Plumbers and maintenance fitters need a light pipe wrench for threaded steel pipe. Much of that pipe is clipped along walls and into corners, where a straight wrench leaves no room for the knuckles. They carry the tool all day on a belt or up a ladder, so weight counts. They need an offset pipe wrench: a one-hand tool with toothed jaws and a handle set at an angle to them.

The user sets the wrench to the pipe with the hand that holds it. It must bite as soon as it is pulled, hold harder as the pull rises, and let go on the back stroke so that it can take a new grip without being set again. The setting must not drift. Building sites are wet and gritty, and tools get dropped, so the wrench must come apart for cleaning without tools. It is a light service tool, not meant for extension tubes.

| Need | Target or limit |
|---|---|
| Pipe taken | 1/8 to 1 1/2 inch, 10.3 to 48.3 mm outside |
| Length, jaws shut | 280 mm at most |
| Mass | 650 g at most |
| Hardest use | a user's weight, 800 N, centred 40 mm from the handle's end, on 1 inch pipe; no lasting bend |
| Room beside a wall | 60 mm or more behind the grip at the start of a stroke, both jaw tips against the wall |
| Setting | one hand, no tool, holds by itself |
| Cleaning | adjustable parts come out without tools |
| Storage | hangs on a hook 5 mm thick |
| Yearly volume | 20,000 |
| Works cost | 20 dollars at most |

**Design reasoning**

**What the pull does to the jaws**

The length limit leaves about 210 mm from hand to pipe centre, so the worst torque is 800 N x 0.21 m = 170 N m. On 1 inch pipe, 33.4 mm across, each jaw must drag the surface with 170 / 0.0334 = 5.1 kN. That force sizes nearly everything.

**1. The jaws must tighten themselves.** A rigid sliding jaw, clamped by a thumbwheel, is the simplest layout. But a thumb gives about 0.3 N m, and even a frictionless 4.2 mm pitch turns that into only 0.45 kN. The teeth would skid. So one jaw, the hook, is loose in the handle and can rock 7 degrees. Pulling the handle makes the pipe drag the hook toward the fixed heel jaw, which narrows the gap. On the back stroke it rocks open and slips.

**2. The handle leans 23.5 degrees from the hook's shank.** With both tips on the wall and a 1 inch pipe in the jaws, the grip then stands about 90 mm off the wall at the hand. A straight handle would leave about 10 mm.

**Carrying 15 kN through a light tool**

**3. Steel where the pipe and thread bear, aluminium for the handle.** The loose hook's force runs from its teeth to the nut. On 1 inch pipe the teeth are about 80 mm ahead of the nut and 29 mm off the shank's axis, a slope of 20 degrees, so the force is about 5.1 / sin 20 = 15 kN. That needs hardened steel in the jaws and nut. The handle is bulky and its grip lightly stressed, about 90 cm3 of metal: 0.25 kg in aluminium A356-T6, but 0.65 kg in iron of the same shape, which uses up the whole mass limit.

**4. The grip is an I-section.** It tapers from 25 mm thick at the nose to 10 mm at the end, with a 3.5 mm web. About 60 mm behind the nut's front it is 23 mm high, with a second moment of about 16,000 mm4. The stress is 800 x 80 x 11.5 / 16,000 = 46 MPa, against a yield of about 185 MPa. The nose round the passage, which carries the 15 kN, has still to be worked out.

**5. The hook is forged 42CrMo4 at 40 HRC.** Its shank is 19.5 x 10 mm. At the neck's thin end, 9.8 x 19.3 mm, the force passes 19 mm from the axis. With its rounded edges the section modulus is about 510 mm3, giving 14,000 x 19 / 510 = 520 MPa, plus 80 MPa of direct pull. Yield is about 1100 MPa. The throat and the last thread root see higher local stress. The neck swells to 15 mm toward the head, because the lever grows that way.

**6. The heel jaw is a separate steel piece.** Teeth cut in aluminium would not bite steel pipe. It sits on a milled seat, and its lug passes the pipe's drag to the end of a pocket. The lug has 0.2 mm of play there, less than it has on the 3 mm rivet, so the rivet only keeps the jaw in.

**A setting that stays put**

**7. A thumb nut on a coarse thread.** The pitch is 4.23 mm, so 50 mm of travel takes 12 turns. The lead angle is atan(4.23 / (pi x 17.5)) = 4.4 degrees, below the friction angle of oiled steel, so no lock is needed. The flat shank cannot turn in its passage, and thread is needed only on its two narrow edges. The gaps between them let grit fall out.

**8. The nut's seat leans 4.5 degrees.** The hook works rocked toward the heel, and the lean lets the nut lie flat then. Bosses widen the housing to about 25 mm, under the 27 mm nut. The contact is about 120 mm2, so the seat sees 14,000 / 120 = about 120 MPa.

**9. No end stop on the thread.** A stop would keep the hook from being run off by mistake, but would need a tool or another part to release it for cleaning. The user unscrews the hook and lifts out the nut.

**A loose hook that still bites first time**

**10. Two springs hold the hook 4 degrees off its open stop.** One coil above the shank would be simpler, but would press the thread onto the aluminium floor. Instead a folded leaf lies under the shank, and a strap from it passes one side and carries a coil spring on top. Both push on this guide, not on the sliding shank. At rest the coil is squeezed 1.9 mm at about 7 N/mm, so the two balance at 13 to 14 N. On the back stroke the teeth can back off 29 x tan 4 = 2 mm.

**Making 20,000 a year**

- **Handle:** gravity die cast round one sand core, solution treated and aged. Milling from plate would waste most of the block and could hardly reach the enclosed passage, which the cost aim rules out. Pressure die casting suits neither the sand core nor this heat treatment. The process asks for a parting in the middle plane, 2 degrees of draft and stock on the milled faces. The back is linished; nut seat, heel seat and pocket are milled; the pin hole is drilled; then it is powder coated.
- **Hook jaw:** drop forged with 6 degrees of draft, sides faced, thread turned, teeth milled, quenched and tempered, teeth induction hardened to 56 HRC, blackened, flats ground.
- **Heel jaw:** 42CrMo4, drop forged, seat and teeth milled, drilled, hardened through, sides ground.
- **Nut:** C45 bar, turned, knurled, threaded, hardened and blackened.
- **Leaf spring:** 0.6 mm spring steel strip, blanked and formed on a multi-slide, hardened afterwards.
- **Coil spring:** 1 mm spring wire, wound with closed ends.
- **Bought:** one 3 mm DIN 660 round-head rivet.

**Putting it together**

1. Clear the coated passage, seat and pin hole.
2. Set the heel jaw in its pocket, push the rivet through and spin over its tail.
3. Snap the coil onto the two barbs of the leaf's pad.
4. Pinch both springs and slide them in from the front, until the coil drops into its seat and the leaf's tongue behind its shoulder.
5. Hold the nut in its window, push the hook in and turn the nut to draw it back.
6. Oil the thread; check travel, spring return, bite and release.

**Check against the brief**

| Need | Verdict |
|---|---|
| Pipe 10.3 to 48.3 mm | opening met, narrowly: 1 1/2 inch pipe needs about 49 of the 50 mm of travel; strength there to be tested |
| Length | met: 250 mm of 280 |
| Mass | met: about 0.55 kg of 0.65, summed over the pieces, a little above my own aim of 0.5 kg |
| 800 N on 1 inch pipe | to be tested: the last thread root is estimated to yield locally from about 175 N m against 170, so the margin is thin; work out the handle's nose first, and thicken the shank if the test leaves a bend |
| Room beside a wall | met: about 90 mm on 1 inch pipe, 75 mm on the smallest, against 60 |
| Setting | one-hand use not shown: thumb reach to be tried; holding under knocks to be tested |
| Bite and release | to be tested |
| Cleaning | met: hook and nut unscrew by hand |
| Wet, grit and drops | open: the springs need a rust-proof finish; drop and grit tests are due |
| Hanging | met: slot 6.5 mm wide for a 5 mm hook |
| Volume | not shown: the processes suit it, but cycle times must be summed; output to be proved |
| Works cost | not costed; the cored casting, the plain C45 nut and the single rivet serve it, but quotes must be added up before release |

**Trade-offs and open points**

- At 1 1/2 inch the rounded tail leaves less than half of the nut's thread in mesh. Work out the thread's strength there, lengthen the tail if it falls short, and test this setting under load first.
- On 1/2 inch pipe the neck and throat carry an estimated fifth to a third more stress; the pull they allow is still to be calculated.
- The hook can be run off the nut by mistake and fall from a ladder. That is the price of cleaning without tools or a further part.
- The hook's teeth depend on the separate induction pass. Without it they stay at 40 HRC and wear early.
- The casting has heavy places at the heel, the back and the lugs. Section the first castings there.
- A heavy-duty proof of 880 N m is far beyond this wrench.

design.py (build123d, millimetres) builds the pieces and their assembly, and ends with product, the parts list, where each made piece names the folder of its shop programs. Its other words: bodies: what moves as one, the first standing still; joins: how the copies of a body hold; joints: a tree, each at 0 in the pose drawn; after: joints that move first; flexible: thin and springy; stops: copies that meet at the end of a range; couples: gears, screws, belts and cables; springs: their two ends; order: each copy with the way it comes from, and how far; show: about six seconds of the product at work; stands: false if it is held, hung or bolted down; comes_out: pulls right out; slack: loose by nature, but captive; bends: pressed aside as the other moves; yearly: how many are made in a year; spec: the ratings, loads, sizes and flows of such a product.

FILE: design.py
"""Aluminium offset (end pattern) pipe wrench, 250 mm, for pipe up to 1 1/2 inch."""
from math import atan, cos, degrees, hypot, radians, sin, tan

from build123d import *


def placed(frame, *corners):
    """Corners (x, y, radius) that are given in a slanted frame."""
    return [(*tuple((frame * Pos(x, y)).position)[:2], r) for x, y, r in corners]


# The origin lies on the shank's axis, at the front of the nut; x runs along the grip. Outlines are corners (x, y, radius).
OFFSET, SEAT_LEAN, HEEL_LEAN = 23.5, 4.5, 8.5  # shank to grip; nut seat and heel jaw to shank
SHANK = Rot(Z=OFFSET)
NUT_SEAT = SHANK * Pos(1, 0) * Rot(Z=-SEAT_LEAN)
HEEL = Pos(51, -24.5) * Rot(Z=OFFSET - HEEL_LEAN)
ORIGIN_HIGH = 30.8
TRAVEL, ROCK, REST = 50, 7, 4  # the hook's stroke, how far it rocks toward the heel, and where its springs hold it
CAST_DRAFT, FORGE_DRAFT, STOCK, FLAT_STOCK = 2, 6, 1, 0.8

# Handle
GRIP_END, GRIP_Y, END_HALF, WAIST_X, WAIST_HALF, HAND_X = -179, 27, 11, -125, 10, -140
LUG_FACE, SEAT_TOP, SEAT_R = -16, 15.5, 3
BODY = [(GRIP_END, GRIP_Y - END_HALF, 10.5), (WAIST_X, GRIP_Y - WAIST_HALF, 400), (-48, 16, 25),
        *placed(SHANK, (-32, 0, 14), (LUG_FACE, 0, 2.5), (LUG_FACE, 23, 4.5)),
        *placed(NUT_SEAT, (-STOCK, SEAT_TOP, SEAT_R), (-STOCK, -16, 5)), (26, -10, 16),
        *placed(HEEL, (-18, -0.5, 5.5), (STOCK, -0.5, 2.5), (STOCK, 20.5, 10)), (19.5, 42, 30),
        (WAIST_X, GRIP_Y + WAIST_HALF, 400), (GRIP_END, GRIP_Y + END_HALF, 10.5)]
END_THICK, NOSE_THICK, PAD_THICK, WEB_THICK, ARCH_THICK = 10, 25, 27, 3.5, 15
BACK_FLAT = 41  # the riser is sawn off the back, which is linished to this height
EDGE_R, CORNER_R, MOUND_HIGH, MOUND_R = 1.8, 1.5, 3, 2.5
RECESS_FROM, RECESS_TO, RECESS_DRAFT = -172, -17.5, 10
RECESS = [(RECESS_FROM, -3.8, 3.5), (RECESS_TO, -4.8, 4.5), (RECESS_TO, 4.8, 4.5), (RECESS_FROM, 3.8, 3.5)]
HANG_X, HANG_LONG, HANG_WIDE, HANG_DRAFT = -162.5, 16, 6.5, 5
ARCH_WEB = [(8, -13.5, 0), (21.5, -17.5, 45), (34.5, -27.5, 0), (34.5, -8, 0), (8, -8, 0)]
LUG_BOSS = placed(SHANK, (-23.5, -8, 6), (-8, -8, 6), (-8, 11.5, 6), (-23.5, 11.5, 6))
SEAT_BOSS = placed(NUT_SEAT, (-7, -16, 5), (6.5, -8.5, 8), (6.5, 8.5, 8), (-7, 16, 5))
HEEL_PAD = [(10, 24.5, 0), *placed(HEEL, (-15.5, 21, 4), (-15.5, 0, 4), (0, 0, 4), (0, 21, 12)), (28.5, 24.5, 13)]
MOUNDS = [(LUG_BOSS, 12, 1.5), (SEAT_BOSS, 12.8, 2), (HEEL_PAD, PAD_THICK / 2, 0.8)]  # foot, top, blend

# Hook jaw: x along the shank
THREAD_D, PITCH, THREAD_DEEP, THREAD_ROOT, THREAD_ANGLE = 19.5, 25.4 / 6, 2, 1.8, 29
THREAD_START, THREAD_TURNS, THREAD_R = -65.5, 15, 0.6
RUN_OUT = 3  # turns in which the groove rises out of the shank
TAIL, TAIL_SLOPE, OVAL_X, OVAL_LONG, OVAL_WIDE, PANEL_FROM, PANEL_WIDE = -61, 3.5, -48, 15, 8, -38, 7.5
SHANK_END, PANEL_TO, PANEL_DEEP, PANEL_DRAFT = 18, 10, 2, 15
SHANK_THICK, NECK_THICK, HEAD_THICK, BACK_THICK, SWELL_TO, CROWN_TO, JAW_WIDE = 10, 9.8, 15, 10, 39, 53, 18
NECK_X, NECK_Y, HEAD_X, HEAD_R = 0, THREAD_D / 2 - 0.1, 68, 3
PAD_FRONT, PAD_BACK, PAD_TOP, PAD_TIP, PAD_BLEND = 45.5, 56.5, -7, -43, 2.5
HEAD = [(NECK_X, NECK_Y, 0), (NECK_X, -NECK_Y, 0), (39, -NECK_Y, 20), (50, -13.5, 0), (50, PAD_TIP + 1, 0),
        (PAD_BACK, PAD_TIP + 1, 7), (HEAD_X, -25.5, 42), (HEAD_X, NECK_Y, 21)]
JAW_PAD = [(PAD_FRONT, PAD_TIP, 1.5), (PAD_BACK, PAD_TIP, 5), (PAD_BACK, PAD_TOP, 5.3), (PAD_FRONT, PAD_TOP, 5.3)]
FLATS = [(TAIL, SHANK_END, SHANK_THICK), (SWELL_TO, HEAD_X, JAW_WIDE)]  # ground: from, to, thickness
HOOK_TEETH, THROAT, THROAT_R = Pos(47.5, -17.5), (-3.6, 1.5), 4
TEETH, TOOTH_PITCH, TOOTH_SLOPE, ROOT_R = 8, 2.9, 35, 0.5

# Heel jaw: x out of its seat, y toward the shank
HEEL_LONG, HEEL_HIGH, PIN = 28, 7, (-5.5, 9.5)
HEEL_TEETH = Pos(HEEL_HIGH, 1.5) * Rot(Z=180)
HEEL_PARTING = Plane.YZ.offset(HEEL_HIGH / 2)
PIN_D, PIN_HEAD, PIN_DOME = 3, 5.2, 1.8  # DIN 660 round-head rivet
PIN_HOLE, LUG_HOLE = 3.3, 3.8  # the lug meets the end of its pocket before it meets the pin
LUG_FROM, LUG_TO, LUG_THICK, LUG_DEEP, LUG_R, LUG_PLAY = 3.5, 19.5, 8, 10, 3, 0.2
SIDE_STOCK, LUG_STOCK = 0.45, 0.8  # on the forging's sides at its parting, and on the foot of its lug

# Adjusting nut
NUT_D, NUT_WIDE, NUT_EDGE, BAND, GROOVE_D = 27, 14, 1.5, 5.3, 25.5
KNURLS, KNURL_DEEP, KNURL_ANGLE = 60, 0.4, 30
THREAD_PLAY, NUT_CHAMFER, GROOVE_TURNS = 0.5, 1, 6
NUT_BORE = THREAD_D + 2 * THREAD_PLAY - 2 * THREAD_DEEP  # clears the shank's rounded roots

# The passage and its springs, in the shank's frame
CORE_FROM, CORE_TO, ROOM, MOUTH_R = -48, 55, 0.5, 2.5
LEAF_T, LEAF_R, LEAF_WIDE, LEAF_TO = 0.6, 2.4, 9, 36
FOLD_X, TONGUE_LONG, TONGUE_FREE = 13, 17.5, 2  # the tongue is bent so many degrees wider than it sits
STRAP_X, STRAP_WIDE = 27, 8
FLARE_ANGLE, FLARE_LEG, FLARE_WIDE = 45, 1.6, 7  # the lead-ins for the thread
BARB_ANGLE, BARB_LEG, BARB_WIDE, BARB_GAP = 50, 0.7, 2.5, 1.5  # the two tabs in the coil's end turn
COIL_D, COIL_WIRE, COIL_TURNS, COIL_FITTED, COIL_FREE, COIL_SEAT = 8.8, 1, 3, 8, 11.8, 1.2
LEAF_Y = THREAD_D / 2 + 0.1
COIL_Y = LEAF_Y + LEAF_T
BEND_R = LEAF_R + LEAF_T / 2
STRAP_Z = LEAF_WIDE / 2 + LEAF_R + LEAF_T
TROUGH_FROM, TROUGH_DEEP, LAND_FROM, LAND_TO = FOLD_X - 5.2, 2.7, FOLD_X + TONGUE_LONG + ROOM, LEAF_TO - 1.2
PAD_ROOM_FROM = 17  # clears the rear flare of the pad, even when the fold lies against the end of its trough
BARB_TO = BARB_GAP / 2 + BEND_R * radians(BARB_ANGLE) + BARB_LEG


def outline(corners):
    """A face from corners (x, y, radius)."""
    with BuildSketch() as shape:
        with BuildLine():
            FilletPolyline([c[:2] for c in corners], radius=[c[2] for c in corners], close=True)
        make_face()
    return shape.sketch


def drafted(face, base, top, angle):
    """The face raised from z = base to top, its walls leaning in by angle."""
    with BuildPart() as block:
        extrude(Pos(Z=base) * face, top - base, dir=(0, 0, 1))
        draft(block.faces().filter_by(Axis.Z, reverse=True), Plane.XY.offset(base), angle)
    return block.part


def top_face(body):
    """The largest flat face that looks up."""
    return body.faces().filter_by(GeomType.PLANE).filter_by(lambda f: f.normal_at().Z > 0.9).sort_by(SortBy.AREA)[-1]


def rim(body):
    """The upper edges of the walls that rise from the parting plane."""
    walls = body.faces().filter_by(lambda f: f.bounding_box().min.Z < 0.1)
    return walls.edges().filter_by(lambda e: e.bounding_box().min.Z > 1)


def thread_turn(root_d, way, r=0, rise=0):
    """One turn of the thread's groove along x. It opens outward (way 1) or inward (-1) from its root, which has corners r and may rise."""
    root, deep = root_d / 2, THREAD_DEEP + 0.2
    crest, mouth = root + way * deep, THREAD_ROOT / 2 + deep * tan(radians(THREAD_ANGLE / 2))
    with BuildPart() as groove:
        with BuildLine():
            Helix(hypot(PITCH, rise), PITCH, root, cone_angle=degrees(atan(rise / PITCH)))
        with BuildSketch(Plane.XZ):
            add(outline([(root, -THREAD_ROOT / 2, r), (crest, -mouth, 0), (crest, mouth, 0), (root, THREAD_ROOT / 2, r)]))
        sweep(is_frenet=True)
    return Rot(Y=90) * groove.part


def tooth_gaps(run_out):
    """The room in front of a row of saw teeth: tips along -y, metal at +x. Past the last tip the face falls away by run_out."""
    run = TOOTH_PITCH * cos(radians(TOOTH_SLOPE)) ** 2
    last, past = -TEETH * TOOTH_PITCH, 4
    corners = [(-past, 2, 0), (0, 2, 0)]
    for k in range(TEETH):
        corners += [(0, -k * TOOTH_PITCH, 0), (run * tan(radians(TOOTH_SLOPE)), -k * TOOTH_PITCH - run, ROOT_R)]
    return outline(corners + [(0, last, 0), (past * tan(radians(run_out)), last - past, 0), (-past, last - past, 0)])


def lug(wider=0, deeper=0, taper=0):
    """The heel jaw's lug, or its pocket."""
    with BuildPart() as block:
        with BuildSketch(Plane.ZY), Locations((0, (LUG_FROM + LUG_TO) / 2)):
            RectangleRounded(LUG_THICK + 2 * wider, LUG_TO - LUG_FROM + 2 * wider, LUG_R + wider)
        extrude(amount=LUG_DEEP + deeper, taper=taper)
    return block.part


def handle_casting():
    """The outside of the handle as cast."""
    side = Plane((GRIP_END, 0, END_THICK / 2), z_dir=((END_THICK - NOSE_THICK) / 2, 0, HEEL.position.X - GRIP_END))
    with BuildPart() as casting:
        # the side, with the bosses for the nut and the pad round the heel pin
        Box(400, 120, 40)
        split(bisect_by=side, keep=Keep.BOTTOM)
        for foot, top, blend in MOUNDS:
            with BuildPart() as mound:
                add(drafted(outline(foot), top - MOUND_HIGH, top, 45))
                fillet(top_face(mound).edges(), MOUND_R)
            fillet(top_face(casting).inner_wires().sort_by(Axis.X)[-1].edges(), blend)
        add(drafted(outline(BODY), 0, PAD_THICK / 2 + 1, CAST_DRAFT), mode=Mode.INTERSECT)
        fillet(rim(casting), EDGE_R)
        # I-section of the grip, and the hang slot
        add(drafted(Pos(Y=GRIP_Y) * outline(RECESS), WEB_THICK / 2, NOSE_THICK / 2, -RECESS_DRAFT), mode=Mode.SUBTRACT)
        fillet(top_face(casting).inner_wires().edges(), 1)
        fillet(casting.faces().filter_by(Plane.XY).sort_by(Axis.Z)[1].edges(), CORNER_R)
        with BuildSketch(mode=Mode.PRIVATE) as hang, Locations((HANG_X, GRIP_Y)):
            SlotOverall(HANG_LONG, HANG_WIDE)
        add(drafted(hang.sketch, 0, END_THICK / 2, -HANG_DRAFT), mode=Mode.SUBTRACT)
        # web under the nose
        with BuildPart() as web:
            add(drafted(outline(ARCH_WEB), 0, ARCH_THICK / 2, CAST_DRAFT))
            fillet(rim(web), CORNER_R)
        fillet(casting.edges(Select.NEW).filter_by_position(Axis.Z, 0.1, ARCH_THICK), CORNER_R)
        mirror(about=Plane.XY)
    return casting.part


def handle_core():
    """The passage, flared so that the hook can rock and its neck can enter, and the room of the springs"""
    slope, shank, head = tan(radians(ROCK)), SHANK_THICK / 2 + ROOM, HEAD_THICK / 2 + ROOM
    roof, sill, floor = THREAD_D / 2 + ROOM, -THREAD_D / 2 - 0.3, -COIL_Y / cos(radians(ROCK)) - 0.05
    # x, roof, floor, the two cheeks and the corners; the hook pivots on the sill and stops against the roof behind the pad
    sections = [(CORE_FROM, roof - CORE_FROM * slope, sill, shank, shank, CORNER_R), (0, roof, sill, shank, shank, CORNER_R),
                (SHANK_END, LEAF_Y, floor, shank, shank, CORNER_R),
                *((x, COIL_Y + ROOM, floor, STRAP_Z + ROOM, near, MOUTH_R)
                  for x, near in ((STRAP_X - STRAP_WIDE / 2 - 1.5, shank + ROOM), (SWELL_TO, head), (CORE_TO, head)))]
    tip, seat, land = -COIL_Y - 2 * BEND_R, COIL_Y + COIL_FITTED, floor - LAND_TO * slope
    with BuildPart() as core:
        for x, top, bottom, far, near, r in sections:
            with BuildSketch(Plane.YZ.offset(x)), Locations((top, near)):
                RectangleRounded(top - bottom + max(x, 0) * slope, near + far, r, align=Align.MAX)
        loft(ruled=True)
        # the trough in which the hairpin flexes, with the shoulder for its tongue; the land that stops the plate; the channel for the coil
        with BuildSketch():
            add(outline([(TROUGH_FROM, 0, 0), (TROUGH_FROM, tip - TROUGH_DEEP, 3.5), (SHANK_END, tip - TROUGH_DEEP, 20),
                         (LAND_FROM, tip + 0.1, 0), (LAND_FROM, land + 1, 0), (LAND_TO - 1, land + 1, 0),
                         (LAND_TO + 2.7, land - 2.7, 1), (CORE_TO, land - 2.7, 0), (CORE_TO, seat - COIL_SEAT, 0), (STRAP_X, seat - COIL_SEAT, 0),
                         (PAD_ROOM_FROM, COIL_Y + 2.4, 1), (PAD_ROOM_FROM, 0, 0)]))
        extrude(amount=LEAF_WIDE / 2 + ROOM, both=True)
        with BuildSketch(Plane.XZ), Locations((STRAP_X + ROOM, 0)):
            SlotOverall(COIL_D + 4 * ROOM, COIL_D + 2 * ROOM)
        extrude(amount=-seat)
    return SHANK * core.part


def make_handle():
    with BuildPart() as handle:
        add(handle_casting())
        add(handle_core(), mode=Mode.SUBTRACT)
        # linished back, milled seats of nut and heel jaw, and the pin hole
        with BuildSketch():
            with Locations((0, BACK_FLAT + 1)):
                Rectangle(60, 2)
            with Locations(NUT_SEAT * Pos(0, SEAT_TOP)):
                RectangleRounded(10, 40, SEAT_R, align=Align.MAX)
            with Locations(HEEL * Pos(0, HEEL_LONG / 2)):
                Rectangle(HEEL_HIGH, HEEL_LONG + 6, align=(Align.MIN, Align.CENTER))
            with Locations(HEEL * Pos(PIN)):
                Circle(PIN_HOLE / 2)
        extrude(amount=PAD_THICK, both=True, mode=Mode.SUBTRACT)
        # the lug's pocket, chamfered; its inner end takes the drag of the pipe
        with Locations(HEEL):
            add([lug(LUG_PLAY, ROOM), lug(LUG_PLAY + ROOT_R, 1 - LUG_DEEP, 45)], mode=Mode.SUBTRACT)
    return handle.part


def hook_forging():
    """The hook jaw as forged."""
    top, edge = SHANK_THICK / 2 + FLAT_STOCK, PANEL_WIDE / 2
    with BuildPart() as forging:
        # the head, which swells from the neck and thins toward its back, and the pad that carries the teeth
        add(drafted(outline(HEAD), 0, JAW_WIDE / 2, FORGE_DRAFT))
        with BuildSketch(Plane.XZ):
            add(outline([(NECK_X - 1, NECK_THICK / 2, 0), (SHANK_END, NECK_THICK / 2, 15), (SWELL_TO, HEAD_THICK / 2, 40),
                         (CROWN_TO, HEAD_THICK / 2, 40), (HEAD_X + 2, BACK_THICK / 2, 0), (HEAD_X + 2, JAW_WIDE, 0), (NECK_X - 1, JAW_WIDE, 0)]))
        extrude(amount=HEAD_X, both=True, mode=Mode.SUBTRACT)
        fillet(rim(forging).filter_by(lambda e: e.bounding_box().size.X > 1), HEAD_R)
        add(drafted(outline(JAW_PAD), 0, JAW_WIDE / 2 + FLAT_STOCK, FORGE_DRAFT))
        fillet(forging.edges(Select.NEW).filter_by_position(Axis.Z, 0.1, JAW_WIDE), PAD_BLEND)
        # the shank, with rounded ends and two sunk panels
        for z, inset in ((0, 0), (top / 2, 0.35), (top, 1)):
            with BuildSketch(Pos((TAIL + SHANK_END) / 2, 0, z)):
                SlotOverall(SHANK_END - TAIL - 2 * TAIL_SLOPE * inset, THREAD_D + (2 - 3 * inset) * STOCK)
        loft()
        with BuildSketch(Plane.XY.offset(top)):
            add(outline([(PANEL_FROM - 0.8, -edge, 0.9), (PANEL_TO, -edge, 3), (PANEL_TO, edge, 3), (PANEL_FROM - 0.8, edge, 0.9),
                         (PANEL_FROM + 0.3, 0, 8)]))
            with Locations((OVAL_X, 0)):
                SlotOverall(OVAL_LONG, OVAL_WIDE)
        extrude(amount=-PANEL_DEEP - FLAT_STOCK, taper=PANEL_DRAFT, mode=Mode.SUBTRACT)
        mirror(about=Plane.XY)
    return forging.part


def make_hook_jaw():
    root_d, rise = THREAD_D - 2 * THREAD_DEEP, THREAD_DEEP / RUN_OUT
    with BuildPart() as hook:
        add(hook_forging())
        # turned edges of the shank; the centre hole in its tail is left out
        with BuildSketch(Plane.YZ.offset(TAIL - 1)):
            Circle(THREAD_D)
            Circle(THREAD_D / 2, mode=Mode.SUBTRACT)
        extrude(amount=SHANK_END - TAIL, mode=Mode.SUBTRACT)
        # ground flats of shank and pad
        for start, end, thick in FLATS:
            with Locations([((start + end) / 2, 0, side * (thick / 2 + 1)) for side in (1, -1)]):
                Box(end - start, 100, 2, mode=Mode.SUBTRACT)
        # teeth and throat
        with BuildSketch(HOOK_TEETH):
            add(tooth_gaps(TOOTH_SLOPE))
            with Locations(THROAT):
                Circle(THROAT_R)
        extrude(amount=JAW_WIDE, both=True, mode=Mode.SUBTRACT)
        # thread, and its run-out
        with Locations([(THREAD_START + k * PITCH, 0) for k in range(THREAD_TURNS)]):
            add(thread_turn(root_d, 1, THREAD_R), mode=Mode.SUBTRACT)
        for k in range(RUN_OUT):
            add(Pos(THREAD_START + (THREAD_TURNS + k) * PITCH) * thread_turn(root_d + 2 * k * rise, 1, THREAD_R, rise), mode=Mode.SUBTRACT)
    return hook.part


def heel_forging():
    """The heel jaw as forged."""
    with BuildPart() as forging:
        with BuildSketch(HEEL_PARTING), Locations((HEEL_LONG / 2, 0)):
            RectangleRounded(HEEL_LONG, JAW_WIDE + 2 * SIDE_STOCK, CORNER_R)
        extrude(amount=HEEL_HIGH / 2 + STOCK, both=True, taper=FORGE_DRAFT)
        add(lug(LUG_STOCK, taper=FORGE_DRAFT))
        fillet(forging.edges(Select.NEW), 2)
        fillet(forging.faces().sort_by(Axis.X)[0].edges(), CORNER_R)
    return forging.part


def make_heel_jaw():
    with BuildPart() as heel:
        # the ground sides, the milled seat and the foot of the lug; the rest stays as forged
        Box(HEEL_HIGH + STOCK, 100, JAW_WIDE, align=(Align.MIN, Align.CENTER, Align.CENTER))
        add(lug(deeper=STOCK))
        fillet([e for seat in heel.faces() for e in seat.inner_wires().edges()], ROOT_R)
        add(heel_forging(), mode=Mode.INTERSECT)
        # teeth; the land at the inner end meets the hook when the jaws shut
        extrude(HEEL_TEETH * tooth_gaps(HEEL_LEAN), JAW_WIDE, both=True, mode=Mode.SUBTRACT)
        with Locations(PIN):
            Hole(LUG_HOLE / 2)
    return heel.part


def make_adjusting_nut():
    r, bore, end = NUT_D / 2, NUT_BORE / 2, NUT_WIDE / 2
    with BuildPart() as nut:
        # one half, with its diamond knurl
        revolve(outline([(0, bore, 0), (end - NUT_CHAMFER, bore, 0), (end, bore + NUT_CHAMFER, 0), (end, r, NUT_EDGE),
                         (end - BAND, r, 0), (end - BAND, GROOVE_D / 2, 0), (0, GROOVE_D / 2, 0)]), Axis.X)
        for hand in (KNURL_ANGLE, -KNURL_ANGLE):
            groove = Pos(end - BAND / 2, 0, r - KNURL_DEEP) * Rot(Z=hand) * Rot(X=45)
            with Locations([Rot(X=360 * k / KNURLS) * groove for k in range(KNURLS)]):
                Box(BAND + 2, 0.7, 0.7, align=(Align.CENTER, Align.MIN, Align.MIN), mode=Mode.SUBTRACT)
        mirror(about=Plane.YZ)
        with Locations([((k - GROOVE_TURNS / 2) * PITCH, 0) for k in range(GROOVE_TURNS)]):
            add(thread_turn(THREAD_D + THREAD_PLAY, -1), mode=Mode.SUBTRACT)
    return nut.part


def lip(angle, leg, wide):
    """An end of the leaf's strip: it leaves the origin along x, is bent toward y by angle, and runs on straight for leg."""
    with BuildPart() as end:
        with BuildSketch():
            with BuildLine():
                bend = JernArc((0, 0), (1, 0), BEND_R, angle)
                PolarLine(bend @ 1, leg, angle)
            trace(line_width=LEAF_T)
        extrude(amount=wide / 2, both=True, dir=(0, 0, 1))
    return end.part


def make_leaf_spring():
    middle = LEAF_Y + LEAF_T / 2
    with BuildPart() as leaf:
        # the strap round the shank, whose end is the coil's pad
        with BuildSketch(Plane.YZ.offset(STRAP_X)):
            RectangleRounded(2 * COIL_Y, 2 * STRAP_Z, LEAF_R + LEAF_T)
            RectangleRounded(2 * LEAF_Y, LEAF_WIDE + 2 * LEAF_R, LEAF_R, mode=Mode.SUBTRACT)
            split(bisect_by=Plane.XZ.offset(-LEAF_WIDE / 2))
        extrude(amount=STRAP_WIDE / 2, both=True)
        # the plate that keeps the thread off the aluminium, flared in front and folded under behind: plate and tongue flex as one hairpin
        with Locations(((FOLD_X + LEAF_TO) / 2, -middle)):
            Box(LEAF_TO - FOLD_X, LEAF_T, LEAF_WIDE)
        add(Pos(LEAF_TO, -middle) * Rot(X=180) * lip(FLARE_ANGLE, FLARE_LEG, LEAF_WIDE))
        add(Pos(FOLD_X, -middle) * Rot(Z=180) * lip(180, TONGUE_LONG, LEAF_WIDE))
        # the pad's two flares, and the two barbs that are lanced from it
        for turn in (0, 180):
            pad = Pos(STRAP_X, middle) * Rot(Y=turn)
            add(pad * Pos(STRAP_WIDE / 2) * lip(FLARE_ANGLE, FLARE_LEG, FLARE_WIDE))
            with Locations(pad * Pos(Z=(BARB_GAP / 2 + BARB_TO) / 2)):
                Box(BARB_WIDE, LEAF_T, BARB_TO - BARB_GAP / 2, mode=Mode.SUBTRACT)
            add(pad * Pos(Z=BARB_GAP / 2) * Rot(Y=-90) * lip(BARB_ANGLE, BARB_LEG, BARB_WIDE))
    return leaf.part


def make_coil_spring():
    with BuildPart() as coil:
        with BuildSketch():
            Circle(COIL_D / 2)
            Circle(COIL_D / 2 - COIL_WIRE, mode=Mode.SUBTRACT)
        extrude(amount=COIL_FITTED)
    return coil.part

def make_heel_pin():
    dome = (PIN_HEAD**2 / 4 + PIN_DOME**2) / (2 * PIN_DOME)
    with BuildPart() as pin:
        with Locations((0, 0, PIN_DOME - dome)):
            Sphere(dome)
        split(bisect_by=Plane.XY)
        Cylinder(PIN_D / 2, PAD_THICK / 2, align=(Align.CENTER, Align.CENTER, Align.MAX))
        mirror(about=Plane.XY.offset(-PAD_THICK / 2))
    return pin.part


WRENCH = Pos(Z=ORIGIN_HIGH) * Rot(X=90)
HOOK = WRENCH * SHANK
# The nut stands square on the shank, though its play lets it lean toward the seat
NUT_TURN = 180 - 360 * (NUT_WIDE / 2 + THREAD_START) / PITCH  # the nut's grooves lie on the shank's crests
ON_PIPE = 8 * 360  # eight turns of the nut open the jaws for a 1 inch pipe


def at(x, y, z=0):
    """A point of the shank's frame, in the product."""
    return tuple((HOOK * Pos(x, y, z)).position)


def way(x, y, z=0):
    """A direction of the shank's frame, in the product."""
    return tuple(Vector(at(x, y, z)) - HOOK.position)


if __name__ == "__main__":
    assembly = Compound(children=[
        WRENCH * make_handle(),  # Handle-1
        HOOK * make_hook_jaw(),  # Hook jaw-1
        WRENCH * HEEL * make_heel_jaw(),  # Heel jaw-1
        WRENCH * HEEL * Pos(*PIN, PAD_THICK / 2) * make_heel_pin(),  # Heel pin-1
        HOOK * Pos(-NUT_WIDE / 2, 0) * Rot(X=NUT_TURN) * make_adjusting_nut(),  # Adjusting nut-1
        HOOK * make_leaf_spring(),  # Leaf spring-1
        HOOK * Pos(STRAP_X, COIL_Y) * Rot(X=-90) * make_coil_spring(),  # Coil spring-1
    ])

product = {
    "name": "Aluminium offset pipe wrench",
    "yearly": 20000,
    "pieces": {
        "Handle": {"folder": "handle", "material": "aluminium A356", "finish": "#949a98 paint"},
        # The hook's flats are ground bright after blackening
        "Hook jaw": {"folder": "hook_jaw", "material": "alloy steel 42CrMo4", "finish": "blackened steel"},
        "Heel jaw": {"folder": "heel_jaw", "material": "alloy steel 42CrMo4", "finish": "#74756f steel"},
        "Adjusting nut": {"folder": "adjusting_nut", "material": "steel C45", "finish": "blackened steel"},
        "Leaf spring": {"folder": "leaf_spring", "material": "spring steel", "finish": "steel", "flexible": True},
        "Coil spring": {"folder": "coil_spring", "material": "spring steel", "finish": "steel"},
        # The rivet is bought as DIN 660 3x32 and its tail is spun over; it is named and drawn as set
        "Heel pin": {"bought": f"RIVET {PIN_D}x{PAD_THICK}"},
    },
    "bodies": {"handle": ["Handle-1", "Heel jaw-1", "Heel pin-1"], "guide": ["Leaf spring-1", "Coil spring-1"],
               "hook": ["Hook jaw-1"], "nut": ["Adjusting nut-1"]},
    # The coil's end turn is hooked under one barb of the pad and sprung over the other, so that both springs go in as one
    "joins": [["Coil spring-1", "Leaf spring-1", "snap"]],
    "joints": [
        # Screwed shut, the jaws hold the hook at its open stop; once they part, the springs hold it at REST with 170 N mm a degree,
        # so that its own weight bends them one degree at most, whichever way up the wrench is held.
        # From 10 mm of opening it can rock all the way, and the pipe's drag rocks it shut until the teeth grip.
        # There is no pin: the hook lies loose in the passage between its springs, and the nut's face rolls on the seat
        {"name": "rocking", "type": "hinge", "on": "handle", "moves": "guide", "at": at(0, 0), "axis": way(0, 0, 1),
         "range": [-ROCK, 0], "after": {"nut": ON_PIPE}, "slack": True},
        # The thread's lead angle is 4.4 degrees, so it locks itself and keeps the setting.
        # The nut rides on the shank, not on the guide, and has 2 mm of end play between seat and lugs
        {"name": "nut", "type": "hinge", "on": "guide", "moves": "nut", "at": at(-NUT_WIDE / 2, 0), "axis": way(-1, 0),
         "range": [0, TRAVEL / PITCH * 360]},
        # The guide holds the shank's edges; the passage's cheeks keep it from turning
        {"name": "jaw", "type": "slide", "on": "guide", "moves": "hook", "at": at(0, 0), "axis": way(1, 0),
         "range": [0, TRAVEL], "comes_out": True},
    ],
    "couples": [{"follows": "jaw", "drive": "nut", "ratio": PITCH / 360, "between": ["Hook jaw-1", "Adjusting nut-1"]}],
    "stops": [{"joint": "jaw", "at": 0, "between": ["Hook jaw-1", "Heel jaw-1"]},
              {"joint": "nut", "at": 0, "between": ["Hook jaw-1", "Heel jaw-1"]},
              {"joint": "rocking", "at": 0, "between": ["Hook jaw-1", "Handle-1"]},
              {"joint": "rocking", "at": -ROCK, "between": ["Leaf spring-1", "Handle-1"]}],
    "bends": [["Leaf spring-1", "Handle-1"]],
    "springs": [{"copy": "Coil spring-1", "from": ["guide", at(STRAP_X, COIL_Y)], "to": ["handle", at(STRAP_X, COIL_Y + COIL_FITTED)]}],
    "order": [
        {"put": ["Handle-1"]},
        {"put": ["Heel jaw-1"], "from": way(cos(radians(HEEL_LEAN)), -sin(radians(HEEL_LEAN))), "travel": 30},
        {"put": ["Heel pin-1"], "from": way(0, 0, 1), "travel": 30},
        {"group": "springs", "steps": [{"put": ["Leaf spring-1"]}, {"put": ["Coil spring-1"], "from": way(0, 1), "travel": 10}]},
        # Pinched between thumb and finger, the springs slide in until the coil clicks into its seat and the tongue behind its shoulder
        {"put": ["@springs"], "path": [way(0, -COIL_SEAT), way(10, 0), way(5, 3), way(40, 0)]},
        {"put": ["Adjusting nut-1"], "from": way(0, -1), "travel": 40},
        # The hook is pushed up to the nut, which is then turned to draw it in
        {"put": ["Hook jaw-1"], "from": way(1, 0), "travel": 115},
    ],
    "show": [{"move": {"nut": ON_PIPE, "rocking": -REST}, "seconds": 2.2},
             *({"move": {"rocking": angle}, "seconds": 0.4} for angle in (0, -ROCK, 0, -ROCK, -REST)),
             {"move": {"nut": 0, "rocking": 0}, "seconds": 2}],
    "stands": False,
    "spec": {"size": [250, None, 71], "grams": 500,
             "work": [{"drive": "nut", "by": "finger", "out": "jaw", "travel": TRAVEL}],
             "loads": [{"on": "Handle-1", "newtons": 800, "way": [0, 0, -1], "at": tuple((WRENCH * Pos(HAND_X, GRIP_Y)).position)}]},
}
